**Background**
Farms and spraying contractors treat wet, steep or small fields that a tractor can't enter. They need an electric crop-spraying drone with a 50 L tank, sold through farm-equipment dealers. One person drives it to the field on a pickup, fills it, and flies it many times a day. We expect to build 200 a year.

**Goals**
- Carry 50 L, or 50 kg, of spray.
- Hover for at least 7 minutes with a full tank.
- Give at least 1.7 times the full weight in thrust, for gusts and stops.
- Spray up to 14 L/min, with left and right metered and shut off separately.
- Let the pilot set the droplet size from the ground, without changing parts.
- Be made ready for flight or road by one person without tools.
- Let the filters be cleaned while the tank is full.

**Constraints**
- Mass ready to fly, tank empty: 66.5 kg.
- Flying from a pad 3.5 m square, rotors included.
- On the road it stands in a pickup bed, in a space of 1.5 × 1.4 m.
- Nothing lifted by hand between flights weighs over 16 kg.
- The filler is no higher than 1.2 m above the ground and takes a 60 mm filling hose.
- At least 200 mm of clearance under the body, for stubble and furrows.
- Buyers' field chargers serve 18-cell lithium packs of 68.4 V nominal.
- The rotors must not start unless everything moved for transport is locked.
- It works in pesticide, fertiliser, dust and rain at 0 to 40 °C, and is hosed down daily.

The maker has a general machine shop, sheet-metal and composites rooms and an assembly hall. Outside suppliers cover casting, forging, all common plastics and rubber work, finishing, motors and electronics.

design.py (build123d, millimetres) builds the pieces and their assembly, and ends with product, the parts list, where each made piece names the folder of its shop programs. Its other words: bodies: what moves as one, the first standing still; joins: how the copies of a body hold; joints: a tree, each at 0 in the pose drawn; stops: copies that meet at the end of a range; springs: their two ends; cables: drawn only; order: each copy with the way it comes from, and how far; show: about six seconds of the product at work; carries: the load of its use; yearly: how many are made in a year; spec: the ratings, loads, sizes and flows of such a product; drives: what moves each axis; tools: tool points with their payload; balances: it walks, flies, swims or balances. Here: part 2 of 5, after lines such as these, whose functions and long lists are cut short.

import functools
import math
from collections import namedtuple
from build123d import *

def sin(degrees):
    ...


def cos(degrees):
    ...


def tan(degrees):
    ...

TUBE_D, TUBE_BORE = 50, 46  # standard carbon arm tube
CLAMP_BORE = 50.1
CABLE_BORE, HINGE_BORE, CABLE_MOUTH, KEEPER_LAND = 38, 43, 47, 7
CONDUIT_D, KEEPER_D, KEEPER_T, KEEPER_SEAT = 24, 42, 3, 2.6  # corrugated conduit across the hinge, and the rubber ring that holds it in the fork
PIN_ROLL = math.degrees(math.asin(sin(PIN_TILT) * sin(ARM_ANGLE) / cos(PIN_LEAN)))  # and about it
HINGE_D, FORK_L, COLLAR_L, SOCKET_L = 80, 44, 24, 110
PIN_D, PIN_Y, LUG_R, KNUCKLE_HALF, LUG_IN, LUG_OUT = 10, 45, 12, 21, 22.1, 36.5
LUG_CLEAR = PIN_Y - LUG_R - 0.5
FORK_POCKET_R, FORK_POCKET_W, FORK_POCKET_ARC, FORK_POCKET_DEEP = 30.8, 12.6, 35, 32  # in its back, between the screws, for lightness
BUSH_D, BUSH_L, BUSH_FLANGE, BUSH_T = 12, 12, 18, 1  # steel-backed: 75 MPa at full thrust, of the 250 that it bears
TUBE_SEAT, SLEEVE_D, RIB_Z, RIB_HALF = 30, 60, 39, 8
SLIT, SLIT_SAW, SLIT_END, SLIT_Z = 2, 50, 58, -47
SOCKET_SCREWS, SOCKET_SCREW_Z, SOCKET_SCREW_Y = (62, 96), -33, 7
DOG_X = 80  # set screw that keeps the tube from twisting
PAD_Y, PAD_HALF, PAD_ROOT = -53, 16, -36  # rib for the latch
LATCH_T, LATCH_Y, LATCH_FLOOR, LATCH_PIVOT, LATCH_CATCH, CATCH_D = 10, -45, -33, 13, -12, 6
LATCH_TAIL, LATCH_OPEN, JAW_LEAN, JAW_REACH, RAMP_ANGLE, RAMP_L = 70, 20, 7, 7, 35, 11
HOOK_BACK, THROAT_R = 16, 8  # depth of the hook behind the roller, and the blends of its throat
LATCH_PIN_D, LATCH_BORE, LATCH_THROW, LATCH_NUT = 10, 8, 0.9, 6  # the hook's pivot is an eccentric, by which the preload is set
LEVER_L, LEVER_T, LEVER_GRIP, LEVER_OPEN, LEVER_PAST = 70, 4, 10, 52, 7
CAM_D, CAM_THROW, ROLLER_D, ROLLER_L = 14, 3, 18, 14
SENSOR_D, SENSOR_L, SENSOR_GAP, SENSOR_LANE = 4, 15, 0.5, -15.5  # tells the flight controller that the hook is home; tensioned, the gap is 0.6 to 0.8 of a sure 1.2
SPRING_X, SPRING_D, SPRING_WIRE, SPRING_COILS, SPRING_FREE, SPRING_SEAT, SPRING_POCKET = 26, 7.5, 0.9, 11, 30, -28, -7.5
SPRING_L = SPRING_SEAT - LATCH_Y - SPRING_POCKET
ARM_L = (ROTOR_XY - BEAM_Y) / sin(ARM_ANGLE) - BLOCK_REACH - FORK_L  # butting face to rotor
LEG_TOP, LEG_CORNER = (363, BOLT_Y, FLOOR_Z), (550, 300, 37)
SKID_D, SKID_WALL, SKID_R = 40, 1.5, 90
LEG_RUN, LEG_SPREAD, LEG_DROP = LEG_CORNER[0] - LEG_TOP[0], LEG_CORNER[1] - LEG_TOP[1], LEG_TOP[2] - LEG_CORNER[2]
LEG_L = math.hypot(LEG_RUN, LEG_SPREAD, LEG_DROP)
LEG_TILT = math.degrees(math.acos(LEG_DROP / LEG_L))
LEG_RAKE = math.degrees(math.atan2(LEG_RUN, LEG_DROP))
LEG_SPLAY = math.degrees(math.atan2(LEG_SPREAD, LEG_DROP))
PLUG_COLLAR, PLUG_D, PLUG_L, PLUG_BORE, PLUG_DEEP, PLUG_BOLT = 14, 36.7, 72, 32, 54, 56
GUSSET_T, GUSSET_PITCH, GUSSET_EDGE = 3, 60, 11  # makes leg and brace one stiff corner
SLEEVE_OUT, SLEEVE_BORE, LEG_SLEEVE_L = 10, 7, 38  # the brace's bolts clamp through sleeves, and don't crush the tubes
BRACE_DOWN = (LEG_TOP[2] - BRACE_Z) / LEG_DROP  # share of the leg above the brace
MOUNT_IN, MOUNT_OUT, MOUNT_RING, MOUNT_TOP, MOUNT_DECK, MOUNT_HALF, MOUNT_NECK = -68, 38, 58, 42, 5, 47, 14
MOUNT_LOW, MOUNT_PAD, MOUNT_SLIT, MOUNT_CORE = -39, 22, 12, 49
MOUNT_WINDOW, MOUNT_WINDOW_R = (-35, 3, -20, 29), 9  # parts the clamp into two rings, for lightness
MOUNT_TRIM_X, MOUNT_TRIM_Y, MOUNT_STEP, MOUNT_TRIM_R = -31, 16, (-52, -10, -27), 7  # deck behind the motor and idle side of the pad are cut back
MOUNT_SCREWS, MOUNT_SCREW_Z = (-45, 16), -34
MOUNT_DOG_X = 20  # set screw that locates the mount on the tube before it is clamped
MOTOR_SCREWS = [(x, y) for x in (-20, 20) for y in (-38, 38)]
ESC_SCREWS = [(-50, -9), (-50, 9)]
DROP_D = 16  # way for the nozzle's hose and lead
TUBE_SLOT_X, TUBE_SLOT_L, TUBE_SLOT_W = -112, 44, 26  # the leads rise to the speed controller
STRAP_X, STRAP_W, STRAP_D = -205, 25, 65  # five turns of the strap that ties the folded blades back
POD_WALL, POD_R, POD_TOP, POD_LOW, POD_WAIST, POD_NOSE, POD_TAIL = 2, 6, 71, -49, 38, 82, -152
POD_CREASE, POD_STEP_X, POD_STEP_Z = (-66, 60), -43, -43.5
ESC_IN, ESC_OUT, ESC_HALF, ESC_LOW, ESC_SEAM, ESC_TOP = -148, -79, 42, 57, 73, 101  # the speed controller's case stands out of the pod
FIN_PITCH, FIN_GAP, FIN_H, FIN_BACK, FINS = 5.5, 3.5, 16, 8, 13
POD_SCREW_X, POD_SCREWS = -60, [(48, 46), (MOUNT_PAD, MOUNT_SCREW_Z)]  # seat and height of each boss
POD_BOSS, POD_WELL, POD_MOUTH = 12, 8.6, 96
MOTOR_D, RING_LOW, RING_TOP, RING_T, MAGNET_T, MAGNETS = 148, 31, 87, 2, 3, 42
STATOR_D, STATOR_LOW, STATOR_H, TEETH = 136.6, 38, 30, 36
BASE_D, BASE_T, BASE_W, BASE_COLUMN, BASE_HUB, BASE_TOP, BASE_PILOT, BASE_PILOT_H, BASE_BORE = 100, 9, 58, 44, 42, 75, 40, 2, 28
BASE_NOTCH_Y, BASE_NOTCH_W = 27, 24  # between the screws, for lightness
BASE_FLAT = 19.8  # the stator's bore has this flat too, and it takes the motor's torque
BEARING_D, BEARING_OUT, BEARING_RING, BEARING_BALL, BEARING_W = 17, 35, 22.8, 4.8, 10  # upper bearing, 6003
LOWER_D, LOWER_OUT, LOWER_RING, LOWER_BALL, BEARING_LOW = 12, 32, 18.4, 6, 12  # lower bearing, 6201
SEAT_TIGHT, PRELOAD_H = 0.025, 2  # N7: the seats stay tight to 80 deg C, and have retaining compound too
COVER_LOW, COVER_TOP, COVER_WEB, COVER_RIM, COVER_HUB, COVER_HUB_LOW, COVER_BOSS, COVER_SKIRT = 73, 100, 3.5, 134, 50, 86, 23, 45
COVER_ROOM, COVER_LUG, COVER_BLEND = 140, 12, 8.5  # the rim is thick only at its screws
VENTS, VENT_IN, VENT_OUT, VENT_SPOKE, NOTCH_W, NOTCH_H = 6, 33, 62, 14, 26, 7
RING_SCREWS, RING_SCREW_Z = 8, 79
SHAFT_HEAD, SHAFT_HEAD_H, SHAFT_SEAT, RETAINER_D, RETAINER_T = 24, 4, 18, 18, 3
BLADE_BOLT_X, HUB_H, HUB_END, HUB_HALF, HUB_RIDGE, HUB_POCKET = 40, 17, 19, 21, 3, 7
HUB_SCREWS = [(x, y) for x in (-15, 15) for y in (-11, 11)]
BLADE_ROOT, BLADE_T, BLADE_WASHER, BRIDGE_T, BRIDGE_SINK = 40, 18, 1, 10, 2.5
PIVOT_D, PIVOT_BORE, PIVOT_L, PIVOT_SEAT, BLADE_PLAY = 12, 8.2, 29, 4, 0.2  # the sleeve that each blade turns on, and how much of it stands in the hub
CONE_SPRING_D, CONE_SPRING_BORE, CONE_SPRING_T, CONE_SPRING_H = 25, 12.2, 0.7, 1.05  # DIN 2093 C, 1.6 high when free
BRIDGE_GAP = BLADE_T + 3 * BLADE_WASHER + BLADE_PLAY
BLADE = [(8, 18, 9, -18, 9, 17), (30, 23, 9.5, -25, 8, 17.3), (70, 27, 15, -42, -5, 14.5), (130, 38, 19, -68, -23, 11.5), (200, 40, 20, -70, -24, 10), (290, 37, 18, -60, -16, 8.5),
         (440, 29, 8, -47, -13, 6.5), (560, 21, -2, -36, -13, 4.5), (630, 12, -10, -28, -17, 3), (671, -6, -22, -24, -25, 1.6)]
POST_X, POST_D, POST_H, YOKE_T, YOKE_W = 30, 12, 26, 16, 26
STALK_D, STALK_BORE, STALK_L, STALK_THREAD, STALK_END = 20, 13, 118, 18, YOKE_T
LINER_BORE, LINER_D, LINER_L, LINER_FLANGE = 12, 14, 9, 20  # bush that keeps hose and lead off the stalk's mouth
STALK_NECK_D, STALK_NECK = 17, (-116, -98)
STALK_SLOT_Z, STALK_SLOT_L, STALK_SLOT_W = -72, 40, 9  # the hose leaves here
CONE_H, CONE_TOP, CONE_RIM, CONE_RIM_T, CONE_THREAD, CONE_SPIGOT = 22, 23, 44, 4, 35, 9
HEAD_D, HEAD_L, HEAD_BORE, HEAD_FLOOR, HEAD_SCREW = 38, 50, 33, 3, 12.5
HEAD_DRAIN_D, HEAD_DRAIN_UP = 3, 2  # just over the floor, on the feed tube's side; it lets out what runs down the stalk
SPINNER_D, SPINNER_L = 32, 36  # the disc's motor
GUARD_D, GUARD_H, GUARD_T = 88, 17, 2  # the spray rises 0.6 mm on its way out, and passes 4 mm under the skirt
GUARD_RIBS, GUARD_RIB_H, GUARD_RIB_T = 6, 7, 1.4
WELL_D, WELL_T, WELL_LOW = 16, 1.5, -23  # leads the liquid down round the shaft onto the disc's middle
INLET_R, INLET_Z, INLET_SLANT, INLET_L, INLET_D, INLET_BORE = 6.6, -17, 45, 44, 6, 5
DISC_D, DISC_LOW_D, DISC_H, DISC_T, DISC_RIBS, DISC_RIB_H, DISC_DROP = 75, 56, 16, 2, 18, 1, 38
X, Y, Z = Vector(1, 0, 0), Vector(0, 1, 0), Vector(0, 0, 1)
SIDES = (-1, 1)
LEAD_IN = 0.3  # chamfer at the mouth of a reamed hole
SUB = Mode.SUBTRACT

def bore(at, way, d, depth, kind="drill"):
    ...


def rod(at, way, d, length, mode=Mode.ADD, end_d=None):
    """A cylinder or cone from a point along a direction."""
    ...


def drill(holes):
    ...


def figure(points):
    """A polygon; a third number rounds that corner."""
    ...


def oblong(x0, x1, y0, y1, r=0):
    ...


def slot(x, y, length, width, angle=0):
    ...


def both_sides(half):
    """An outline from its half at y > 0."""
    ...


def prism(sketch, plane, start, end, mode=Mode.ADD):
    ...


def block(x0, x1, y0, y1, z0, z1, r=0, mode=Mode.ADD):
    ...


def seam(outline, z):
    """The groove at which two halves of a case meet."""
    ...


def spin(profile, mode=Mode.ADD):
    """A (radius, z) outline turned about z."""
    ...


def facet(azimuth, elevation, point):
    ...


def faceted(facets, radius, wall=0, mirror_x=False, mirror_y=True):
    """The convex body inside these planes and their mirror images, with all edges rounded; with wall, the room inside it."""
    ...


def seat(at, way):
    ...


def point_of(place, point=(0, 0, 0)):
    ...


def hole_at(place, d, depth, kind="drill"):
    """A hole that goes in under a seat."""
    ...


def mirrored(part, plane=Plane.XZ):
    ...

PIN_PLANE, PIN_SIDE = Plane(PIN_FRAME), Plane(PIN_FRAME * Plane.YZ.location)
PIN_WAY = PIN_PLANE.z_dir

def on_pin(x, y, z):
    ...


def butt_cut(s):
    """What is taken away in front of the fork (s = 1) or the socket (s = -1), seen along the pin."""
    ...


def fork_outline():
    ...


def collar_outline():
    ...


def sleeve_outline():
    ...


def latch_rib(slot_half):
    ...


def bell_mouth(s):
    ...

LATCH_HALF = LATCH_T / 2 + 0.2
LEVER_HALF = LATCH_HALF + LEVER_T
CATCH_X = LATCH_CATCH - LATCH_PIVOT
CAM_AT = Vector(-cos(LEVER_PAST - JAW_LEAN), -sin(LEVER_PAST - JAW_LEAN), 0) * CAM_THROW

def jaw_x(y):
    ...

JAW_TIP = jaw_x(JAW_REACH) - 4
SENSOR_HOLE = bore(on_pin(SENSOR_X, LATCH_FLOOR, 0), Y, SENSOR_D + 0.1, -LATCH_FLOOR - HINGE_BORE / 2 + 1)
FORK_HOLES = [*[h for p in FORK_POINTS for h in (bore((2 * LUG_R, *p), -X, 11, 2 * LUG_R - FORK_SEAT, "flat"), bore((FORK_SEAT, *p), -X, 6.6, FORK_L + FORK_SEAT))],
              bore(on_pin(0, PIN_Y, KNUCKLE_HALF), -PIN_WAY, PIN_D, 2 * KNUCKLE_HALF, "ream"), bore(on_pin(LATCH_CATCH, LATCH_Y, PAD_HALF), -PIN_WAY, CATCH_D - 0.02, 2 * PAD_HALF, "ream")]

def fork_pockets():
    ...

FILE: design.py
@functools.cache
def make_hinge_fork_left():
    with BuildPart() as fork:
        prism(fork_outline(), Plane.YZ, -FORK_L, 2 * LUG_R)
        rod((-FORK_L, 0, 0), X, CABLE_BORE, KEEPER_LAND, SUB)
        rod((KEEPER_LAND - FORK_L, 0, 0), X, HINGE_BORE, 100, SUB)
        prism(fork_pockets(), Plane.YZ, -FORK_L, FORK_POCKET_DEEP - FORK_L, SUB)
        prism(butt_cut(1), PIN_PLANE, -70, 70, SUB)
        for s in SIDES:  # room for the socket's lugs
            prism(oblong(LUG_CLEAR, 70, *sorted((s * KNUCKLE_HALF, s * 60))), PIN_SIDE, -70, 70, SUB)
        latch_rib(LEVER_HALF + 0.2)
        bell_mouth(-1)
        rod((-FORK_L, 0, 0), X, KEEPER_D + 1, KEEPER_SEAT, SUB)
        drill([*FORK_HOLES, SENSOR_HOLE])
    return fork.part


def make_hinge_fork_right():
    return mirrored(make_hinge_fork_left())


DOG_WAY = Vector(0, cos(PIN_ROLL), -sin(PIN_ROLL))  # level, when the arm is open
LATCH_PIN_Y = LATCH_Y + LATCH_THROW
SOCKET_HOLES = [
    *[bore(on_pin(0, PIN_Y, s * LUG_OUT), PIN_WAY * -s, BUSH_D, LUG_OUT - LUG_IN, "ream") for s in SIDES],
    bore(on_pin(LATCH_PIVOT, LATCH_PIN_Y, -PAD_HALF), PIN_WAY, LATCH_NUT, PAD_HALF - LATCH_HALF, "ream"), bore(on_pin(LATCH_PIVOT, LATCH_PIN_Y, PAD_HALF), -PIN_WAY, LATCH_PIN_D, PAD_HALF - LATCH_HALF, "ream"),
    bore(on_pin(LATCH_PIVOT + SPRING_X, -SLEEVE_D / 2, 0), Y, SPRING_D + 0.5, SLEEVE_D / 2 + SPRING_SEAT, "flat"),
    *[h for x in SOCKET_SCREWS for h in (bore((x, 24, SOCKET_SCREW_Z), -Y, 9.5, 24 - SOCKET_SCREW_Y, "flat"), bore((x, SOCKET_SCREW_Y, SOCKET_SCREW_Z), -Y, 5.5, SOCKET_SCREW_Y - SLIT / 2),
                                         bore((x, -SLIT / 2, SOCKET_SCREW_Z), -Y, 5, 20, "tap through"))]]
DOG_HOLE = bore(X * DOG_X + DOG_WAY * SLEEVE_D / 2, -DOG_WAY, 5, 6, "tap through")
SPOT_R = LUG_R + 2


@functools.cache
def make_arm_socket_left():
    with BuildPart() as socket:
        prism(collar_outline(), Plane.YZ, -2 * LUG_R, COLLAR_L)
        prism(sleeve_outline(), Plane.YZ, COLLAR_L, SOCKET_L)
        rod((-50, 0, 0), X, HINGE_BORE, 100, SUB)
        rod((TUBE_SEAT, 0, 0), X, CLAMP_BORE, SOCKET_L, SUB)
        rod((SOCKET_L, 0, 0), -X, CLAMP_BORE + 2, 1, SUB, CLAMP_BORE)
        prism(butt_cut(-1), PIN_PLANE, -70, 70, SUB)
        prism(oblong(LUG_CLEAR, 70, -LUG_IN, LUG_IN), PIN_SIDE, -70, 70, SUB)  # room for the fork's knuckle
        for s in SIDES:
            rod(on_pin(0, PIN_Y, s * LUG_OUT), PIN_WAY * s, 2 * SPOT_R, 20, SUB)
        latch_rib(LATCH_HALF)
        bell_mouth(1)
        prism(slot(SLIT_END + 50, SLIT_Z, 100 + SLIT_SAW, SLIT_SAW), Plane.XZ, -SLIT / 2, SLIT / 2, SUB)
        drill([*SOCKET_HOLES, DOG_HOLE])
    return socket.part


def make_arm_socket_right():
    return mirrored(make_arm_socket_left())


PIN_GRIP, PIN_HEAD, PIN_HEAD_H, PIN_THREAD, PIN_FLATS, PIN_NUT = 2 * LUG_OUT + 0.3, 17, 4, 11, 13, 6
PIN_R, PIN_BLEND, PIN_WASHER = (PIN_D - 0.03) / 2, 0.5, 1.6  # hardened and ground: it bends at 380 MPa under full thrust
PIN_PROFILE = [(PIN_NUT / 2 - 0.7, -PIN_GRIP - PIN_THREAD), (PIN_NUT / 2, -PIN_GRIP - PIN_THREAD + 0.7), (PIN_NUT / 2, -PIN_GRIP), (PIN_R - 0.3, -PIN_GRIP), (PIN_R, -PIN_GRIP + 0.3), (PIN_R, -PIN_BLEND), (PIN_R + PIN_BLEND, 0), (PIN_HEAD / 2, 0), (PIN_HEAD / 2, PIN_HEAD_H)]
PIN_RELIEF = (PIN_NUT / 2 - 0.7, -PIN_GRIP - 1.5, -PIN_GRIP)


def groove(r, z0, z1, outside=30):
    spin([(r, z0), (r + outside, z0), (r + outside, z1), (r, z1)], SUB)


def make_hinge_pin():
    with BuildPart() as pin:
        spin([(0, PIN_PROFILE[0][1]), *PIN_PROFILE, (0, PIN_HEAD_H)])
        groove(*PIN_RELIEF)
        for s in SIDES:  # spanner flats
            block(s * PIN_FLATS / 2, s * PIN_HEAD, -PIN_HEAD, PIN_HEAD, 0, PIN_HEAD_H, mode=SUB)
    return pin.part


def make_large_washer():
    return ring(6.4, 18, 0, PIN_WASHER)


def flanged_bush(inside, outside, length, flange):
    low = BUSH_T - length
    with BuildPart() as bush:
        spin([(inside / 2, low), (outside / 2 - 0.45, low), (outside / 2, low + 0.8), (outside / 2, 0), (flange / 2, 0), (flange / 2, BUSH_T), (inside / 2 + 0.3, BUSH_T), (inside / 2, BUSH_T - 0.3)])
    return bush.part


def make_hinge_bush():
    return flanged_bush(PIN_D, BUSH_D, BUSH_L, BUSH_FLANGE)


TAIL_IN_Y, TAIL_TIP_Y = SPRING_POCKET + 3, -7.7
LATCH_HOLES = [bore((0, 0, LATCH_T / 2), -Z, LATCH_BORE, LATCH_T, "ream"), bore((SPRING_X, TAIL_IN_Y, 0), -Y, SPRING_D + 0.5, TAIL_IN_Y - SPRING_POCKET, "flat")]


def make_arm_latch():
    """A sprung hook, whose heel rests on the socket. Its ramp rides over the roller as the arm opens, and its undercut jaw is drawn in by the pull.
    With the lever shut it carries 2 kN, and no thumb can lift it. The rotor's lift pries the butting faces and adds to that pull, so its back is deep."""
    throat, heel, near = -ROLLER_D / 2 - 1, LATCH_FLOOR - LATCH_Y, CATCH_X + ROLLER_D / 2 + 3
    back, nose = throat - HOOK_BACK, JAW_TIP - RAMP_L
    with BuildPart() as latch:
        prism(figure([(nose, JAW_REACH - RAMP_L * tan(RAMP_ANGLE), 2), (nose + 5, back, 18), (near + 4, back, 20), (10, -13, 20), (LATCH_TAIL - 24, -14, 20), (LATCH_TAIL, TAIL_TIP_Y - 8, 3), (LATCH_TAIL, TAIL_TIP_Y, 3),
                      (LATCH_TAIL - 14, TAIL_TIP_Y, 10), (SPRING_X + 8, TAIL_IN_Y, 10), (15, TAIL_IN_Y, 5), (7, 7.5, 6), (-3, 8.5, 6), (-7, heel, 1), (near + 2.5, heel, 1), (near, 3, 5), (near, throat, THROAT_R),
                      (jaw_x(throat), throat, THROAT_R), (jaw_x(JAW_REACH), JAW_REACH, 1), (JAW_TIP, JAW_REACH, 2)]), Plane.XY, -LATCH_T / 2, LATCH_T / 2)
        drill(LATCH_HOLES)
    return latch.part


LEVER_HOLES = [bore((0, 0, LEVER_HALF), -Z, CATCH_D + 0.05, 2 * LEVER_HALF)]  # reamed
LEVER_GRIP_X, LEVER_LUG, LEVER_LUG_R = 32, 14, 2


def lever_outline():
    """It lies on the socket's rib when shut; its lug meets the floor of the fork's slot when open."""
    rib, lug = PAD_Y - LATCH_Y, 180 + LEVER_OPEN - math.degrees(math.asin((LATCH_FLOOR - LATCH_Y - LEVER_LUG_R) / LEVER_LUG))
    with BuildSketch() as sketch:
        with Locations(CAM_AT):
            Circle(ROLLER_D / 2)
        add(figure([(-10, -2), (-8, -9, 4), (10, rib - 11, 14), (LEVER_L - 16, rib - 9, 30), (LEVER_L, rib - 13, 3), (LEVER_L + 2, rib - 6, 3), (LEVER_L - 16, rib, 30), (3, rib), (0, 0)]))
        with Locations((LEVER_LUG / 2 * cos(lug), LEVER_LUG / 2 * sin(lug))):
            SlotCenterToCenter(LEVER_LUG, 2 * LEVER_LUG_R, rotation=lug)
        offset(amount=3.2)
        offset(amount=-3.2)
    return sketch.sketch


def make_latch_lever():
    """Its eccentric boss carries the roller, draws the hook 0.85 mm, and comes to rest past centre. Should it be opened, the hook still holds the arm."""
    outline = lever_outline()
    with BuildPart() as lever:
        prism(outline, Plane.XY, LATCH_HALF, LATCH_HALF + LEVER_GRIP)
        block(-LEVER_L, LEVER_GRIP_X, -LEVER_L, LEVER_L, LEVER_HALF, LATCH_HALF + LEVER_GRIP, mode=SUB)
        rod(CAM_AT - Z * LEVER_HALF, Z, CAM_D - 0.04, LEVER_HALF + LATCH_HALF)
        drill(LEVER_HOLES)
    return lever.part


def make_catch_roller():
    return ring(CAM_D, ROLLER_D, 0, ROLLER_L)


LATCH_PIN_END, LATCH_PIN_HEAD, LATCH_PIN_FLATS = -PAD_HALF - 9, 14, 12
LATCH_PIN_RELIEF = (LATCH_NUT / 2 - 0.7, -PAD_HALF, -PAD_HALF + 1.5)
LATCH_PIN_PROFILE = [(LATCH_NUT / 2 - 0.7, LATCH_PIN_END), (LATCH_NUT / 2, LATCH_PIN_END + 0.7), (LATCH_NUT / 2, -PAD_HALF), (LATCH_NUT / 2 - 0.015, -PAD_HALF), (LATCH_NUT / 2 - 0.015, -LATCH_T / 2),
                     (LATCH_PIN_D / 2 - 0.015, -LATCH_T / 2), (LATCH_PIN_D / 2 - 0.015, PAD_HALF), (LATCH_PIN_HEAD / 2, PAD_HALF), (LATCH_PIN_HEAD / 2, PAD_HALF + 4)]


def make_latch_pin():
    """Turned by its flats until the lever shuts with 65 N, which takes 9 to 16 degrees, and locked by its nut."""
    with BuildPart() as pin:
        spin([(0, LATCH_PIN_END), *LATCH_PIN_PROFILE, (0, LATCH_PIN_PROFILE[-1][1])])
        groove(*LATCH_PIN_RELIEF)
        block(-LATCH_PIN_D, LATCH_PIN_D, -LATCH_PIN_D, LATCH_PIN_D, -LATCH_T / 2, LATCH_HALF, mode=SUB)
        rod((0, -LATCH_THROW, -LATCH_T / 2), Z, LATCH_BORE - 0.04, LATCH_T / 2 + LATCH_HALF)
        for s in SIDES:
            block(s * LATCH_PIN_FLATS / 2, s * LATCH_PIN_HEAD, -LATCH_PIN_HEAD, LATCH_PIN_HEAD, PAD_HALF, LATCH_PIN_PROFILE[-1][1], mode=SUB)
    return pin.part


def make_lock_sensor():
    with BuildPart() as sensor:
        spin([(0, 0), (SENSOR_D / 2 - 0.2, 0), (SENSOR_D / 2, 0.2), (SENSOR_D / 2, SENSOR_L - 0.4), (SENSOR_D / 2 - 0.4, SENSOR_L), (0, SENSOR_L)])
    return sensor.part


def make_conduit_ring():
    """Squeezed between fork and corner block, it lies in a groove of the conduit"""
    with BuildPart() as keeper:
        rod((0, 0, 0), Z, KEEPER_D, KEEPER_T)
        rod((0, 0, 0), Z, CONDUIT_D, KEEPER_T, SUB)
        rod((SENSOR_LANE, 0, 0), Z, 3, KEEPER_T, SUB)
    return keeper.part


def make_latch_spring():
    with BuildPart() as spring:
        spin([(SPRING_D / 2 - SPRING_WIRE, 0), (SPRING_D / 2, 0), (SPRING_D / 2, SPRING_L), (SPRING_D / 2 - SPRING_WIRE, SPRING_L)])
    return spring.part


def make_blade_strap():
    """Wound up on the arm's tube, as in flight. On the road it goes round the tube and both folded blades."""
    return ring(TUBE_D, STRAP_D, 0, STRAP_W)


def make_arm_tube():
    """Carbon tube, bought cut and drilled."""
    root = TUBE_SEAT - ARM_L
    with BuildPart() as tube:
        rod((root, 0, 0), X, TUBE_D, MOUNT_OUT - root)
        rod((root, 0, 0), X, TUBE_BORE, MOUNT_OUT - root, SUB)
        prism(slot(TUBE_SLOT_X, 0, TUBE_SLOT_L, TUBE_SLOT_W), Plane.XY, 0, TUBE_D, SUB)
        drill([bore((DOG_X - ARM_L, TUBE_D, 0), -Y, 5.1, 2 * TUBE_D), bore((0, 0, 0), -Z, DROP_D, TUBE_D), bore((MOUNT_DOG_X, 0, 0), -Y, 5.1, TUBE_D)])
    return tube.part


# ================================================================ drive
MOUNT_HOLES = [
    *[bore((*p, MOUNT_TOP), -Z, 6.6, MOUNT_DECK) for p in MOTOR_SCREWS], *[bore((*p, MOUNT_TOP), -Z, 4, 9.5, "tap") for p in ESC_SCREWS],
    bore((0, 0, MOUNT_LOW), Z, DROP_D, 17), *[bore((s * POST_X, 0, MOUNT_LOW), Z, 5, 15, "tap through") for s in SIDES],
    *[h for x in MOUNT_SCREWS for h in (bore((x, MOUNT_PAD, MOUNT_SCREW_Z), -Y, 5.5, MOUNT_PAD - MOUNT_SLIT - SLIT), bore((x, MOUNT_SLIT, MOUNT_SCREW_Z), -Y, 5, 14, "tap"))],
    bore((POD_SCREW_X, MOUNT_PAD, MOUNT_SCREW_Z), -Y, 4, MOUNT_PAD - MOUNT_SLIT - SLIT, "tap through"), bore((POD_SCREW_X, -MOUNT_PAD, MOUNT_SCREW_Z), Y, 4, 10, "tap"),
    bore((MOUNT_DOG_X, -MOUNT_RING / 2, 0), Y, 5, 5, "tap through")]


def mount_section(bore_d):
    under = MOUNT_TOP - MOUNT_DECK
    with BuildSketch() as sketch:
        Circle(MOUNT_RING / 2)
        add(figure([(-MOUNT_HALF, MOUNT_TOP, 1), (-MOUNT_HALF, under, 1), (-MOUNT_NECK, under, 4), (-MOUNT_NECK, 20), (MOUNT_NECK, 20), (MOUNT_NECK, under, 4), (MOUNT_HALF, under, 1), (MOUNT_HALF, MOUNT_TOP, 1)]))
        add(oblong(-MOUNT_PAD, MOUNT_PAD, MOUNT_LOW, -12, 1))
        Circle(bore_d / 2, mode=SUB)
    return sketch.sketch


def deck_trim(s):
    return oblong(MOUNT_IN - 2 * MOUNT_TRIM_R, MOUNT_TRIM_X, *sorted((s * MOUNT_TRIM_Y, s * (MOUNT_HALF + 2 * MOUNT_TRIM_R))), MOUNT_TRIM_R)


def pad_trim():
    return oblong(MOUNT_STEP[0], MOUNT_OUT + 2 * MOUNT_TRIM_R, -MOUNT_PAD - 2 * MOUNT_TRIM_R, MOUNT_STEP[1], MOUNT_TRIM_R)


def make_motor_mount():
    """Two slit clamps on the tube under a deck for the motor."""
    with BuildPart() as mount:
        prism(mount_section(CLAMP_BORE), Plane.YZ, MOUNT_IN, MOUNT_OUT)
        block(MOUNT_IN, MOUNT_OUT, MOUNT_SLIT, MOUNT_SLIT + SLIT, MOUNT_LOW, 0, mode=SUB)
        prism(oblong(*MOUNT_WINDOW, MOUNT_WINDOW_R), Plane.XZ, -MOUNT_RING, MOUNT_RING, SUB)
        for s in SIDES:
            prism(deck_trim(s), Plane.XY, MOUNT_TOP - MOUNT_DECK - 4, MOUNT_TOP, SUB)
        prism(pad_trim(), Plane.XY, MOUNT_LOW, MOUNT_STEP[2], SUB)
        rod((MOUNT_IN, 0, 0), X, CLAMP_BORE + 2, 1, SUB, CLAMP_BORE)
        rod((0, 0, MOUNT_TOP), -Z, BASE_PILOT + 0.1, BASE_PILOT_H + 0.3, SUB)
        drill(MOUNT_HOLES)
    return mount.part


POD_DRAFT = 2
POD = [facet(90, 90 - POD_DRAFT, (0, 0, POD_TOP)), facet(90, POD_DRAFT - 90, (0, 0, POD_LOW)), facet(180 - POD_DRAFT, -23, (POD_TAIL, 0, POD_WAIST)), facet(180 - POD_DRAFT, 3, (POD_TAIL, 0, POD_WAIST)),
       *[facet(azimuth, elevation, (*point, POD_WAIST)) for azimuth, point in ((POD_DRAFT, (POD_NOSE, 0)), (52, (POD_NOSE, 31)), (98, (28, 73)), (104, POD_CREASE)) for elevation in (-7, 24)], facet(100, -45, (-60, 55, -22))]
POD_SHELF = [facet(-90, POD_DRAFT - 90, (0, 0, ESC_LOW - 1.5)), facet(-POD_DRAFT, 0, (ESC_OUT + 0.5, 0, 0))]  # what is left free for the controller
POD_STEP = [facet(-90, 90 - POD_DRAFT, (0, 0, POD_STEP_Z)), facet(-POD_DRAFT, 45, (POD_STEP_X - 6, 0, POD_STEP_Z))]
NECK_IN, NECK_OUT, NECK_HALF = -134, -86, 28  # of the controller, inside the pod
PHASE_D, PHASE_PITCH, PHASE_Z = 5, 7, 61  # its three leads to the motor


@functools.cache
def pod_body(wall=0):
    with BuildPart() as body:
        add(faceted(POD, POD_R, wall))
        add([faceted(cut, 1, -wall, mirror_y=False) for cut in (POD_SHELF, POD_STEP)], mode=SUB)
        split(bisect_by=Plane.XZ.offset(wall), keep=Keep.BOTTOM)
    return body.part


def pod_wells(mode):
    for y, z in POD_SCREWS:
        rod((POD_SCREW_X, y + POD_WALL, z), Y, POD_WELL, 40, mode, POD_WELL + 80 * tan(1))
        rod((POD_SCREW_X, y, z), Y, 4.5, POD_WALL, mode)


@functools.cache
def make_pod_shell_left():
    with BuildPart() as room:
        add(pod_body(POD_WALL))
        (upper_y, upper_z), (lower_y, lower_z) = POD_SCREWS
        rod((POD_SCREW_X, upper_y, upper_z), Y, POD_BOSS, 40, SUB, POD_BOSS + 80 * tan(1))
        extrude(Plane((POD_SCREW_X, lower_y, lower_z - POD_BOSS / 2), x_dir=Z, z_dir=Y) * slot(0, 0, 2 * POD_BOSS, POD_BOSS), amount=40, taper=-1, mode=SUB)  # runs into the floor
    with BuildPart() as shell:
        add(pod_body())
        add(room.part, mode=SUB)
        pod_wells(SUB)
        rod((0, 0, POD_WAIST), Z, POD_MOUTH, 50, SUB)  # under the motor
        rod((-100, 0, 0), -X, TUBE_D + 2, 100, SUB)
        prism(slot(0, 0, 2 * POST_X + DROP_D + 2, DROP_D + 2), Plane.XY, POD_LOW - 1, MOUNT_LOW, SUB)
        prism(figure([(NECK_IN - 1.5, -1), (NECK_IN - 1, NECK_HALF + 1, 4), (NECK_OUT + 1, NECK_HALF + 1, 4), (NECK_OUT + 1.5, -1)]), Plane.XY, MOUNT_TOP, ESC_TOP, SUB)
        prism(slot(0, PHASE_Z, 3 * PHASE_PITCH, PHASE_PITCH), Plane.YZ, ESC_OUT, ESC_OUT + 2 * POD_WALL, SUB)
    return shell.part


def make_pod_shell_right():
    return mirrored(make_pod_shell_left())


ESC_HOLES = [bore((POD_SCREW_X, s * POD_SCREWS[0][0], POD_SCREWS[0][1]), Y * -s, 4, 10, "flat") for s in SIDES]


def make_speed_controller():
    """Potted in an aluminium case, whose 0.05 m2 of fins and walls stand in the rotor's wash and shed 80 W at 35 K. Its tongue lies on the motor mount"""
    tongue = 2 * (POD_SCREWS[0][1] - MOUNT_TOP)
    with BuildPart() as esc:
        block(ESC_IN, ESC_OUT, -ESC_HALF, ESC_HALF, ESC_LOW, ESC_TOP)
        fillet(esc.edges().group_by(Axis.Z)[-1].filter_by(Axis.Y), POD_R)
        seam(oblong(ESC_IN, ESC_OUT, -ESC_HALF, ESC_HALF), ESC_SEAM)
        for k in range(FINS + 1):
            y = (k - FINS / 2) * FIN_PITCH
            block(ESC_IN, ESC_OUT, y - FIN_GAP / 2, y + FIN_GAP / 2, ESC_TOP - FIN_H, ESC_TOP, mode=SUB)
            block(ESC_IN, ESC_IN + FIN_BACK, y - FIN_GAP / 2, y + FIN_GAP / 2, ESC_LOW, ESC_TOP, mode=SUB)
        block(NECK_IN, NECK_OUT, -NECK_HALF, NECK_HALF, MOUNT_TOP, ESC_LOW, 4)
        block(NECK_OUT - 6, -44, -NECK_HALF, NECK_HALF, MOUNT_TOP, MOUNT_TOP + tongue, 2)
        block(POD_SCREW_X - 6, POD_SCREW_X + 6, -POD_SCREWS[0][0], POD_SCREWS[0][0], MOUNT_TOP, MOUNT_TOP + tongue, 1)
        drill([*[bore((*p, MOUNT_TOP), Z, 4.5, tongue) for p in ESC_SCREWS], *ESC_HOLES])
    return esc.part


BASE_OUTSIDE = [(BASE_HUB / 2 - 0.5, BASE_TOP), (BASE_HUB / 2 + 0.02, BASE_TOP - 1), (BASE_HUB / 2 + 0.02, STATOR_LOW), (BASE_COLUMN / 2, STATOR_LOW), (BASE_COLUMN / 2, BASE_T + 3), (BASE_COLUMN / 2 + 3, BASE_T), (BASE_D / 2, BASE_T), (BASE_D / 2, 0)]
BASE_UNDER = [(BASE_PILOT / 2 - 0.4, -BASE_PILOT_H), (BASE_PILOT / 2, 0.4 - BASE_PILOT_H), (BASE_PILOT / 2, 0), (BASE_D / 2, 0)]
SEAT_R, LOWER_SEAT_R = (BEARING_OUT - SEAT_TIGHT) / 2, (LOWER_OUT - SEAT_TIGHT) / 2
BASE_UPPER_SEAT = [(SEAT_R + 0.5, BASE_TOP), (SEAT_R, BASE_TOP - 0.5), (SEAT_R, BASE_TOP - BEARING_W), (BASE_BORE / 2, BASE_TOP - BEARING_W), (BASE_BORE / 2, BEARING_LOW + BEARING_W)]
BASE_LOWER_SEAT = [(LOWER_OUT / 2 + 1, -BASE_PILOT_H), (LOWER_OUT / 2 + 0.5, 0.5 - BASE_PILOT_H), (LOWER_OUT / 2 + 0.5, BEARING_LOW - 2), (LOWER_SEAT_R, BEARING_LOW - 1), (LOWER_SEAT_R, BEARING_LOW + BEARING_W),
                   (BASE_BORE / 2, BEARING_LOW + BEARING_W)]
BASE_HOLES = [bore((*p, BASE_T), -Z, 6, BASE_T, "tap through") for p in MOTOR_SCREWS]


def base_notch(s):
    return slot(0, s * (BASE_NOTCH_Y + BASE_NOTCH_W), 2 * BASE_NOTCH_W, BASE_NOTCH_W, 90)


def make_motor_base():
    with BuildPart() as base:
        spin([*BASE_OUTSIDE, *BASE_UNDER[-2::-1], *BASE_LOWER_SEAT, *BASE_UPPER_SEAT[-2::-1]])
        for s in SIDES:
            block(s * BASE_W / 2, s * BASE_D, -BASE_D, BASE_D, 0, BASE_T, mode=SUB)
            prism(base_notch(s), Plane.XY, 0, BASE_T, SUB)
        block(-BASE_HUB, BASE_HUB, BASE_FLAT, BASE_HUB, STATOR_LOW, BASE_TOP, mode=SUB)
        drill(BASE_HOLES)
    return base.part


def make_stator_core():
    r = STATOR_D / 2
    with BuildPart() as core:
        with BuildSketch(Plane.XY.offset(STATOR_LOW)):
            Circle(52)
            with PolarLocations(r - 9, TEETH):
                Rectangle(17, 4)
            with PolarLocations(r - 1, TEETH):
                Rectangle(1.6, 9)
            Circle(47, mode=SUB)
            with PolarLocations(36, 6, start_angle=30):
                Rectangle(26, 4)
            Circle(BASE_HUB / 2 + 4)
            Circle(BASE_HUB / 2, mode=SUB)
            add(oblong(-8, 8, BASE_FLAT + 0.03, BASE_HUB / 2 + 1))
        extrude(amount=STATOR_H)
    return core.part


def make_stator_winding():
    with BuildPart() as winding:
        with BuildSketch(Plane.YZ.offset(52.5)) as coil:
            with Locations((0, STATOR_LOW + STATOR_H / 2)):
                Rectangle(8.6, STATOR_H + 8)
                Rectangle(4, STATOR_H, mode=SUB)
        one = extrude(amount=13.5, mode=Mode.PRIVATE)
        with PolarLocations(0, TEETH):
            add(one)
        spin([(34, STATOR_LOW - 6), (55, STATOR_LOW - 6), (55, STATOR_LOW - 3), (34, STATOR_LOW - 3)])  # the ring that joins the coils to the three leads
    return winding.part


RING_WAYS = [Vector(cos(a), sin(a), 0) for a in range(0, 360, 360 // RING_SCREWS)]
RING_BORE = MOTOR_D - 2 * RING_T


def make_magnet_ring():
    with BuildPart() as ring:
        spin([(RING_BORE / 2, RING_LOW), (MOTOR_D / 2, RING_LOW), (MOTOR_D / 2, RING_TOP), (RING_BORE / 2, RING_TOP)])
        with BuildSketch(Plane.XY.offset(STATOR_LOW)):
            with PolarLocations(RING_BORE / 2 - MAGNET_T / 2 + 0.25, MAGNETS):
                Rectangle(MAGNET_T + 0.5, 8.5)
        extrude(amount=STATOR_H)
        drill([bore(way * (MOTOR_D / 2 + 1) + Z * RING_SCREW_Z, -way, 3.4, RING_T + 2) for way in RING_WAYS])
    return ring.part


COVER_SPIGOT = RING_BORE / 2 - 0.03
COVER_OUTSIDE = [(COVER_SPIGOT - 0.6, COVER_LOW), (COVER_SPIGOT, COVER_LOW + 0.6), (COVER_SPIGOT, RING_TOP), (MOTOR_D / 2, RING_TOP), (MOTOR_D / 2, COVER_TOP - 2), (MOTOR_D / 2 - 2, COVER_TOP)]
BOSS_LOW = BASE_TOP + PRELOAD_H

COVER_HOLES = [bore((0, 0, COVER_TOP), -Z, SHAFT_SEAT, COVER_TOP - BOSS_LOW, "ream"), *[bore((*p, COVER_TOP), -Z, 5, COVER_TOP - COVER_HUB_LOW, "tap through") for p in HUB_SCREWS]]
COVER_RIM_HOLES = [bore(way * RING_BORE / 2 + Z * RING_SCREW_Z, -way, 3, (RING_BORE - COVER_RIM) / 2 + 0.5, "tap through") for way in RING_WAYS]


def cover_room():
    with BuildSketch() as room:
        Circle(COVER_ROOM / 2)
        with PolarLocations((COVER_RIM + COVER_LUG) / 2, RING_SCREWS):
            Circle(COVER_LUG / 2, mode=SUB)
        fillet(room.vertices(), COVER_BLEND)
        Circle(COVER_HUB / 2, mode=SUB)
    return room.sketch


def make_rotor_cover():
    """The skirt of its hub reaches down round the upper bearing and flings water off; the vent under each blade runs out through the rim."""
    with BuildPart() as cover:
        spin([*COVER_OUTSIDE, (0, COVER_TOP), (0, BOSS_LOW), (COVER_BOSS / 2, BOSS_LOW), (COVER_BOSS / 2, COVER_HUB_LOW), (COVER_SKIRT / 2, COVER_HUB_LOW), (COVER_SKIRT / 2, COVER_LOW)])
        prism(cover_room(), Plane.XY, COVER_LOW, COVER_TOP - COVER_WEB, SUB)
        with BuildSketch(Plane.XY.offset(COVER_TOP)) as vents:
            Circle(VENT_OUT)
            Circle(VENT_IN, mode=SUB)
            with PolarLocations(VENT_OUT / 2, VENTS, start_angle=180 / VENTS):
                Rectangle(VENT_OUT + 4, VENT_SPOKE, mode=SUB)
            fillet(vents.vertices(), 6)
        extrude(amount=-COVER_WEB, mode=SUB)
        for s in SIDES:
            block(s * (VENT_OUT - 10), s * MOTOR_D, -NOTCH_W / 2, NOTCH_W / 2, COVER_TOP - NOTCH_H, COVER_TOP, mode=SUB)
        drill([*COVER_HOLES, *COVER_RIM_HOLES])
    return cover.part


SHAFT_LOW, SHAFT_SHOULDER = BEARING_LOW + 0.5, BEARING_LOW + BEARING_W
LOWER_R, SHAFT_R, PRESS_R = (LOWER_D + 0.005) / 2, (BEARING_D - 0.01) / 2, (SHAFT_SEAT + 0.04) / 2  # k5 in the lower bearing, g6 in the upper one, pressed in the cover
SHAFT_PROFILE = [(LOWER_R - 0.5, SHAFT_LOW), (LOWER_R, SHAFT_LOW + 1), (LOWER_R, SHAFT_SHOULDER), (SHAFT_R - 0.25, SHAFT_SHOULDER), (SHAFT_R - 0.25, BASE_TOP - BEARING_W - 3), (SHAFT_R, BASE_TOP - BEARING_W - 2),
                 (SHAFT_R, BOSS_LOW), (PRESS_R, BOSS_LOW + 2), (PRESS_R, COVER_TOP), (SHAFT_HEAD / 2, COVER_TOP), (SHAFT_HEAD / 2, COVER_TOP + SHAFT_HEAD_H)]
SHAFT_HOLE, SHAFT_HOLLOW = bore((0, 0, SHAFT_LOW), Z, 6, 16, "tap"), bore((0, 0, COVER_TOP + SHAFT_HEAD_H), -Z, 11, 66, "flat")


def make_rotor_shaft():
    """Stepped, so that each fit acts only at its own seat. The lower bearing is clamped on its shoulder and takes the thrust; the head centres the blade hub."""
    with BuildPart() as shaft:
        spin([(0, SHAFT_LOW), *SHAFT_PROFILE, (0, COVER_TOP + SHAFT_HEAD_H)])
        drill([SHAFT_HOLE, SHAFT_HOLLOW])
    return shaft.part


def ring(inside, outside, z0, z1):
    with BuildPart() as part:
        spin([(inside / 2, z0), (outside / 2, z0), (outside / 2, z1), (inside / 2, z1)])
    return part.part


def make_thrust_washer():
    return ring(6.6, RETAINER_D, 0, RETAINER_T)


def make_preload_spring():
    """Presses on the upper bearing's inner ring, which slides on the shaft."""
    return ring(BEARING_D + 0.5, BEARING_RING - 0.3, 0, PRELOAD_H)


def bearing_half(inside, outside, shoulder, ball, outer):
    """The inner ring with the balls, or the outer ring with the seals."""
    with BuildPart() as half:
        add(ring(shoulder + 0.5, outside, 0, BEARING_W) if outer else ring(inside, shoulder, 0, BEARING_W))
        with Locations((0, 0, BEARING_W / 2)):
            Torus((inside + outside) / 4, ball / 2 + 0.04 * outer, mode=SUB if outer else Mode.ADD)
    return half.part


def make_lower_bearing_inner():
    return bearing_half(LOWER_D, LOWER_OUT, LOWER_RING, LOWER_BALL, False)


def make_lower_bearing_outer():
    return bearing_half(LOWER_D, LOWER_OUT, LOWER_RING, LOWER_BALL, True)


def make_bearing_inner():
    return bearing_half(BEARING_D, BEARING_OUT, BEARING_RING, BEARING_BALL, False)


def make_bearing_outer():
    return bearing_half(BEARING_D, BEARING_OUT, BEARING_RING, BEARING_BALL, True)


HUB_SEATS = [bore((s * BLADE_BOLT_X, 0, HUB_H), -Z, PIVOT_D, PIVOT_SEAT, "ream") for s in SIDES]  # H7: the sleeves take the blades' pull, and the screws none
HUB_HOLES = [*[bore((s * BLADE_BOLT_X, 0, HUB_H - PIVOT_SEAT), -Z, 8, HUB_H - PIVOT_SEAT, "tap through") for s in SIDES], *[bore((*p, HUB_H - HUB_POCKET), -Z, 5.5, HUB_H - HUB_POCKET) for p in HUB_SCREWS]]


def make_blade_hub():
    with BuildPart() as hub:
        tip = BLADE_BOLT_X + HUB_END
        prism(figure(both_sides([(-tip, HUB_END - 1, 17), (-22, HUB_HALF, 30), (0, HUB_HALF + HUB_RIDGE), (22, HUB_HALF, 30), (tip, HUB_END - 1, 17)])), Plane.XY, 0, HUB_H)
        block(-21, 21, -17, 17, HUB_H - HUB_POCKET, HUB_H, 5.5, SUB)
        rod((0, 0, 0), Z, SHAFT_HEAD + 0.1, SHAFT_HEAD_H + 0.5, SUB)
        drill(HUB_SEATS + HUB_HOLES)
    return hub.part


BRIDGE_RECESS = CONE_SPRING_H - BLADE_PLAY
BRIDGE_RECESSES = [bore((s * BLADE_BOLT_X, 0, 0), Z, CONE_SPRING_D + 1, BRIDGE_RECESS, "flat") for s in SIDES]
BRIDGE_SEATS = [bore((s * BLADE_BOLT_X, 0, BRIDGE_RECESS), Z, PIVOT_D, PIVOT_L - PIVOT_SEAT - BRIDGE_GAP - BRIDGE_RECESS, "ream") for s in SIDES]
BRIDGE_HOLES = [h for s in SIDES for h in (bore((s * BLADE_BOLT_X, 0, 0), Z, 8.4, BRIDGE_T), bore((s * BLADE_BOLT_X, 0, BRIDGE_T), -Z, 15, BRIDGE_SINK, "flat"))]


def make_blade_bridge():
    """Screwed solid onto the two sleeves. It holds the blades' roots down against 73 N m at full thrust, with 85 MPa."""
    with BuildPart() as bridge:
        prism(slot(0, 0, 2 * (BLADE_BOLT_X + HUB_END), 2 * HUB_END), Plane.XY, 0, BRIDGE_T)
        prism(slot(0, 0, 46, 14), Plane.XY, 0, BRIDGE_T, SUB)
        drill(BRIDGE_RECESSES + BRIDGE_SEATS + BRIDGE_HOLES)
    return bridge.part


def aerofoil(x, lead_y, lead_z, trail_y, trail_z, thick):
    lead, chord = Vector(x, lead_y, lead_z), Vector(0, trail_y - lead_y, trail_z - lead_z)
    up, camber = chord.cross(X).normalized(), 0.12 * thick * (x > 2 * BLADE_ROOT)
    shape = [(1, 0.06), (0.8, 0.24), (0.55, 0.43), (0.3, 0.5), (0.12, 0.42), (0.03, 0.24)]  # share of the chord, half thickness
    face = lambda s: [lead + chord * c + up * (s * h * thick + 4 * camber * c * (1 - c)) for c, h in shape]
    points = [*face(1), lead, *face(-1)[::-1]]
    with BuildLine() as outline:
        Spline(*points)
        Line(points[-1], points[0])
    return Face(outline.wire())


@functools.cache
def make_blade_ccw():
    """Its neck bears 46 MPa in loaded hover, and 69 MPa at full thrust."""
    sections = [aerofoil(*row) for row in BLADE]
    with BuildPart() as blade:
        loft(sections)
        rod((0, 0, 0), Z, BLADE_ROOT, BLADE_T)
        rod((0, 0, -1), Z, PIVOT_D + 0.1, BLADE_T + 2, SUB)
    return blade.part


def make_blade_cw():
    return mirrored(make_blade_ccw())


def make_blade_washer():
    return ring(PIVOT_D + 0.2, 2 * HUB_END, 0, BLADE_WASHER)


def make_pressure_washer():
    """Spreads the spring's force over the plastic washer under it."""
    return make_blade_washer()


PIVOT_R = (PIVOT_D - 0.03) / 2
PIVOT_END = [(PIVOT_R - LEAD_IN, PIVOT_L), (PIVOT_R, PIVOT_L - LEAD_IN)]


def make_blade_sleeve():
    with BuildPart() as sleeve:
        spin([(PIVOT_BORE / 2, PIVOT_L), *PIVOT_END, *[(r, PIVOT_L - z) for r, z in PIVOT_END[::-1]], (PIVOT_BORE / 2, 0)])
    return sleeve.part


def cone_spring(outside, inside, thick, high):
    """As it sits; its outer edge stands on z = 0."""
    with BuildPart() as spring:
        spin([(outside / 2, 0), (outside / 2, thick), (inside / 2, high), (inside / 2, high - thick)])
    return spring.part


def make_blade_spring():
    """Presses with 565 N, and still with 420 N when the stack has settled by 0.25."""
    return cone_spring(CONE_SPRING_D, CONE_SPRING_BORE, CONE_SPRING_T, CONE_SPRING_H)


# ================================================================ nozzle
YOKE_HOLES = [*[h for s in SIDES for h in (bore((s * POST_X, 0, 0), Z, 9.5, 8, "flat"), bore((s * POST_X, 0, 8), Z, 5.5, YOKE_T + POST_H - 8))], bore((0, 0, 0), Z, STALK_THREAD, YOKE_T, "tap through")]


def make_nozzle_yoke():
    with BuildPart() as yoke:
        prism(slot(0, 0, 2 * POST_X + POST_D + 4, YOKE_W), Plane.XY, 0, YOKE_T)
        for s in SIDES:
            rod((s * POST_X, 0, YOKE_T), Z, POST_D, POST_H)
        drill(YOKE_HOLES)
    return yoke.part


STALK_TIP = [(STALK_THREAD / 2 - 0.7, STALK_END), (STALK_THREAD / 2, STALK_END - 0.7), (STALK_THREAD / 2, 0), (STALK_D / 2, 0)]
STALK_RELIEF = (STALK_THREAD / 2 - 0.75, 0, 2)
STALK_MOUTH = [(LINER_D / 2, STALK_END), (LINER_D / 2, STALK_END - LINER_L), (STALK_BORE / 2, STALK_END - LINER_L - 1)]


def make_nozzle_stalk():
    with BuildPart() as stalk:
        spin([*STALK_MOUTH[::-1], *STALK_TIP, *[(r, -STALK_L - z) for r, z in STALK_TIP[::-1]], (STALK_BORE / 2, -STALK_L - STALK_END)])
        groove(*STALK_RELIEF)
        groove(STALK_RELIEF[0], -STALK_L - STALK_RELIEF[2], -STALK_L)
        groove(STALK_NECK_D / 2, *STALK_NECK)
        prism(slot(0, STALK_SLOT_Z, STALK_SLOT_L, STALK_SLOT_W, 90), Plane.XZ, -STALK_D, 0, SUB)
    return stalk.part


def make_stalk_liner():
    return flanged_bush(LINER_BORE, LINER_D, LINER_L, LINER_FLANGE)


CONE_LOW = -CONE_H - CONE_RIM_T
CONE_OUTSIDE = [(CONE_TOP / 2, 0), (HEAD_D / 2 - 1, -CONE_H), (CONE_RIM / 2, -CONE_H), (CONE_RIM / 2, CONE_LOW)]
CONE_UNDER = [(CONE_THREAD / 2 - 0.7, CONE_LOW - CONE_SPIGOT), (CONE_THREAD / 2, CONE_LOW - CONE_SPIGOT + 0.7), (CONE_THREAD / 2, CONE_LOW), (CONE_RIM / 2, CONE_LOW)]
CONE_RELIEF, CONE_BORE, CONE_NUT = (CONE_THREAD / 2 - 0.75, CONE_LOW - 2, CONE_LOW), 27, 15


def make_nozzle_cone():
    with BuildPart() as cone:
        spin([*CONE_OUTSIDE, *CONE_UNDER[-2::-1], (CONE_BORE / 2, CONE_LOW - CONE_SPIGOT), (CONE_BORE / 2, -CONE_NUT), (STALK_THREAD / 2, -CONE_NUT), (STALK_THREAD / 2, 0)])
        groove(*CONE_RELIEF)
    return cone.part


HEAD_THREAD_L, HEAD_RUN_OUT, HEAD_SHAFT = CONE_SPIGOT + 2, 3, 8
HEAD_HOLES = [*[bore((s * HEAD_SCREW, 0, -HEAD_L), Z, 3.4, HEAD_FLOOR) for s in SIDES], bore((0, HEAD_D / 2, HEAD_FLOOR + HEAD_DRAIN_UP - HEAD_L), -Y, HEAD_DRAIN_D, (HEAD_D - HEAD_BORE) / 2 + 0.5)]


def make_nozzle_head():
    with BuildPart() as head:
        spin([(HEAD_D / 2, 0), (HEAD_D / 2, -HEAD_L), (HEAD_SHAFT / 2, -HEAD_L), (HEAD_SHAFT / 2, HEAD_FLOOR - HEAD_L), (HEAD_BORE / 2, HEAD_FLOOR - HEAD_L),
              (HEAD_BORE / 2, -HEAD_THREAD_L - HEAD_RUN_OUT), (CONE_THREAD / 2 - 0.5, -HEAD_THREAD_L - HEAD_RUN_OUT),
              (CONE_THREAD / 2 - 0.5, -HEAD_THREAD_L), (CONE_THREAD / 2, -HEAD_THREAD_L), (CONE_THREAD / 2, 0)])
        drill(HEAD_HOLES)
    return head.part


GUARD_OUTSIDE = [(HEAD_D / 2 + 1, 0), (GUARD_D / 2 - 6, -7, 5), (GUARD_D / 2 - 0.3, -12, 4), (GUARD_D / 2, -GUARD_H)]
GUARD_INSIDE = [(GUARD_D / 2 - GUARD_T, -GUARD_H), (GUARD_D / 2 - 2.3, -12.9, 2), (GUARD_D / 2 - 7, -8.8, 3), (HEAD_D / 2 + 0.6, -GUARD_T)]
INLET_WAY, INLET_START = Vector(0, sin(INLET_SLANT), cos(INLET_SLANT)), Vector(0, INLET_R, INLET_Z)
INLET_END = INLET_START + INLET_WAY * INLET_L
INLET_HOLE = bore(INLET_END, -INLET_WAY, INLET_D - 0.1, INLET_L + 3, "ream")
WELL_INSIDE = [(0, WELL_LOW), (WELL_D / 2 - 0.3, WELL_LOW), (WELL_D / 2, 0), (0, 0)]


def guard_blank():
    wall = WELL_D / 2 + WELL_T
    root, (foot, low, _) = GUARD_OUTSIDE[0][0], GUARD_OUTSIDE[1]
    with BuildPart() as guard:
        rib = loft([Plane.XY.offset(z) * oblong(inner, outer, -half, half) for z, inner, outer, half in ((low, root - 0.6, foot - 2, GUARD_RIB_T / 2), (GUARD_RIB_H, root - 0.3, root + 1, GUARD_RIB_T / 2 - 0.2))], mode=Mode.PRIVATE)
        with PolarLocations(0, GUARD_RIBS):
            add(rib)
        spin([(0, -GUARD_H), (foot, -GUARD_H), (foot, low - GUARD_T / 2), (root, -GUARD_T / 2), (0, -GUARD_T / 2)], SUB)
        spin([(WELL_D / 2, 0), *GUARD_OUTSIDE, *GUARD_INSIDE, (wall, -GUARD_T), (wall - 0.3, WELL_LOW), WELL_INSIDE[1]])
        drill([bore((s * HEAD_SCREW, 0, 0), -Z, 3.4, GUARD_T + 1) for s in SIDES])
    return guard.part


def make_nozzle_guard():
    """A moulded hood over the disc, with ribs on top and the well in its middle."""
    with BuildPart() as guard:
        add(guard_blank())
        drill([INLET_HOLE])
    return guard.part


def make_feed_tube():
    """Slants in under the motor to the well; the hose is clipped on its outer end."""
    return ring(INLET_BORE, INLET_D, 0, INLET_L)


DISC_HUB, DISC_HUB_H, DISC_WELL, DISC_WELL_H = 9, 18, 11, 8  # the nut lies in the well
DISC_SHAFT, DISC_FLAT, DISC_SHOULDER, DISC_SHAFT_END = 4, 1.5, 6, 1.5
DISC_SEAT, DISC_RIM = DISC_WELL_H + DISC_T, DISC_H - DISC_RIB_H - DISC_T  # the disc lies on the cup's dome and on its rim
DOME_R, CUP_R = DISC_WELL / 2 + DISC_T, DISC_LOW_D / 2 + (DISC_D - DISC_LOW_D) / 2 * DISC_RIM / DISC_H
CUP_OUTSIDE = [(0, 0), (DISC_LOW_D / 2, 0, 3), (CUP_R, DISC_RIM)]
DISC_UNDER = [(0, DISC_SEAT), (DOME_R, DISC_SEAT), (CUP_R - 2.3, DISC_RIM), (DISC_D / 2, DISC_RIM)]


def shaft_hole(low, high):
    """For the shaft with its flat."""
    with BuildPart() as core:
        with BuildSketch(Plane.XY.offset(low)):
            Circle(DISC_SHAFT / 2 + 0.15)
            add(oblong(-3, 3, DISC_FLAT + 0.15, 3), mode=SUB)
        extrude(amount=high - low, taper=0.6)
    return core.part


def cup_core():
    hole = shaft_hole(DISC_WELL_H, DISC_SEAT)
    with BuildPart() as core:
        add(hole)
        rod((0, 0, 0), Z, DISC_WELL + 0.4, DISC_WELL_H, end_d=DISC_WELL)
    return core.part


def make_disc_cup():
    """Stays dry; it carries the disc's rim, and houses the nut."""
    core = cup_core()
    with BuildPart() as cup:
        spin([*CUP_OUTSIDE, (CUP_R - 2.3, DISC_RIM), (DISC_LOW_D / 2 - 1.1, DISC_T, 1), (DOME_R + 0.2, DISC_T, 0.8), (DOME_R, DISC_SEAT), (0, DISC_SEAT)])
        add(core, mode=SUB)
    return cup.part


def make_spray_disc():
    """A nearly flat plate, whose ribs fling the liquid level off its rim. Its face is"""
    r, hole = DISC_D / 2, shaft_hole(DISC_SEAT, DISC_HUB_H)
    face = [(r, DISC_RIM + DISC_T), (CUP_R - 2.3, DISC_RIM + DISC_T), (DOME_R, DISC_SEAT + DISC_T)]
    with BuildPart() as disc:
        spin([*DISC_UNDER, *face, (DISC_HUB / 2, DISC_SEAT + DISC_T, 0.8), (DISC_HUB / 2 - 0.3, DISC_HUB_H), (0, DISC_HUB_H)])
        rib = extrude(Plane.XZ * figure([(12, DISC_SEAT + 1), (r - 0.5, DISC_RIM + 1), (r - 0.5, DISC_H), (face[1][0], DISC_H), (12, DISC_SEAT + DISC_T + DISC_RIB_H)]), amount=0.6, both=True, mode=Mode.PRIVATE)
        with PolarLocations(0, DISC_RIBS):
            add(rib)
        add(hole, mode=SUB)
    return disc.part


def make_nozzle_motor_case():
    with BuildPart() as case:
        spin([(2.1, 0), (SPINNER_D / 2, 0), (SPINNER_D / 2, SPINNER_L - 1), (SPINNER_D / 2 - 1, SPINNER_L), (0, SPINNER_L), (0, 31), (2.1, 31), (2.1, 27), (6.4, 27), (6.4, 7), (2.1, 7)])
        drill([bore((s * HEAD_SCREW, 0, 0), Z, 3, 6.5, "flat") for s in SIDES])
    return case.part


DISC_BELOW = -HEAD_FLOOR - DISC_DROP  # from the nozzle motor's face


def make_nozzle_motor_rotor():
    low, shoulder, r = DISC_BELOW + DISC_SHAFT_END, DISC_BELOW + DISC_HUB_H, DISC_SHAFT / 2
    with BuildPart() as rotor:
        spin([(0, low), (r - 0.4, low), (r, low + 0.6), (r, shoulder), (DISC_SHOULDER / 2, shoulder), (DISC_SHOULDER / 2, -1), (r, -1), (r, 7.1), (6, 7.1), (6, 26.9), (2, 26.9), (2, 30.5), (0, 30.5)])
        block(-3, 3, DISC_FLAT, 3, low, shoulder, mode=SUB)
    return rotor.part


# ================================================================ landing gear
def leg_way(sx, sy):
    """Up along a leg."""
    return Vector(-sx * LEG_RUN, -sy * LEG_SPREAD, LEG_DROP).normalized()


def leg_point(sx, sy, down):
    return Vector(sx * LEG_TOP[0], sy * LEG_TOP[1], LEG_TOP[2]) - leg_way(sx, sy) * down


def plug_place(sx, sy):
    up = leg_way(sx, sy)
    return Plane(leg_point(sx, sy, PLUG_COLLAR), x_dir=Z - up * up.Z, z_dir=up).location


def brace_way(sx):
    """Square to both legs of one end, pointing inward."""
    return Vector(-sx * cos(LEG_RAKE), 0, -sin(LEG_RAKE))


SKID_PLACE = Pos(0, LEG_CORNER[1], LEG_CORNER[2]) * Rot(LEG_SPLAY, 0, 0)  # the right loop, which lies in its own xz plane
IN_SKID = SKID_PLACE.inverse()
SKID_PATH = [point_of(IN_SKID, leg_point(sx, 1, down)) for sx, down in ((-1, PLUG_COLLAR), (-1, LEG_L), (1, LEG_L), (1, PLUG_COLLAR))]
LEG_SLEEVE_TOP = LEG_SLEEVE_L - math.sqrt((SKID_D / 2 - SKID_WALL) ** 2 - (SLEEVE_OUT / 2) ** 2)  # from the leg's axis; the sleeve stands on the inside of the far wall


def brace_seat(sx, sy, out, up=0, inward=0):
    """On the line of a gusset's bolt, this far outside the leg's axis; from the corner it lies up along the leg or inward along the brace."""
    return seat(leg_point(sx, sy, BRACE_DOWN * LEG_L - up) - Y * sy * inward - brace_way(sx) * out, -brace_way(sx))


SKID_HOLES = [hole for sx in SIDES for start in [SKID_D / 2 + 1] for hole in (
    hole_at(IN_SKID * plug_place(sx, 1) * seat((-start, 0, -PLUG_BOLT), -X), 6.6, 2 * start),
    *[hole_at(IN_SKID * brace_seat(sx, 1, start, up), d, depth) for up in (0, GUSSET_PITCH) for d, depth in ((6.6, 2 * start), (SLEEVE_OUT + 0.2, 8))])]


def make_skid_loop():
    with BuildPart() as skid:
        with BuildLine() as path:
            FilletPolyline(*SKID_PATH, radius=SKID_R)
        with BuildSketch(Plane(SKID_PATH[0], z_dir=SKID_PATH[1] - SKID_PATH[0])):
            Circle(SKID_D / 2)
            Circle(SKID_D / 2 - SKID_WALL, mode=SUB)
        sweep(path=path.line)
        drill(SKID_HOLES)
    return skid.part


PLUG_FACE = Vector(sin(LEG_TILT), 0, cos(LEG_TILT))
PLUG_TOP = PLUG_COLLAR + 8
PLUG_PROFILE = [(PLUG_D / 2 - 1, -PLUG_L), (PLUG_D / 2, 2 - PLUG_L), (PLUG_D / 2, 0), (SKID_D / 2, 0), (SKID_D / 2, PLUG_TOP)]
PLUG_HOLES = [bore(Z * PLUG_COLLAR, -PLUG_FACE, 8, 21, "tap"), bore((SKID_D / 2, 0, -PLUG_BOLT), -X, 6.6, SKID_D)]
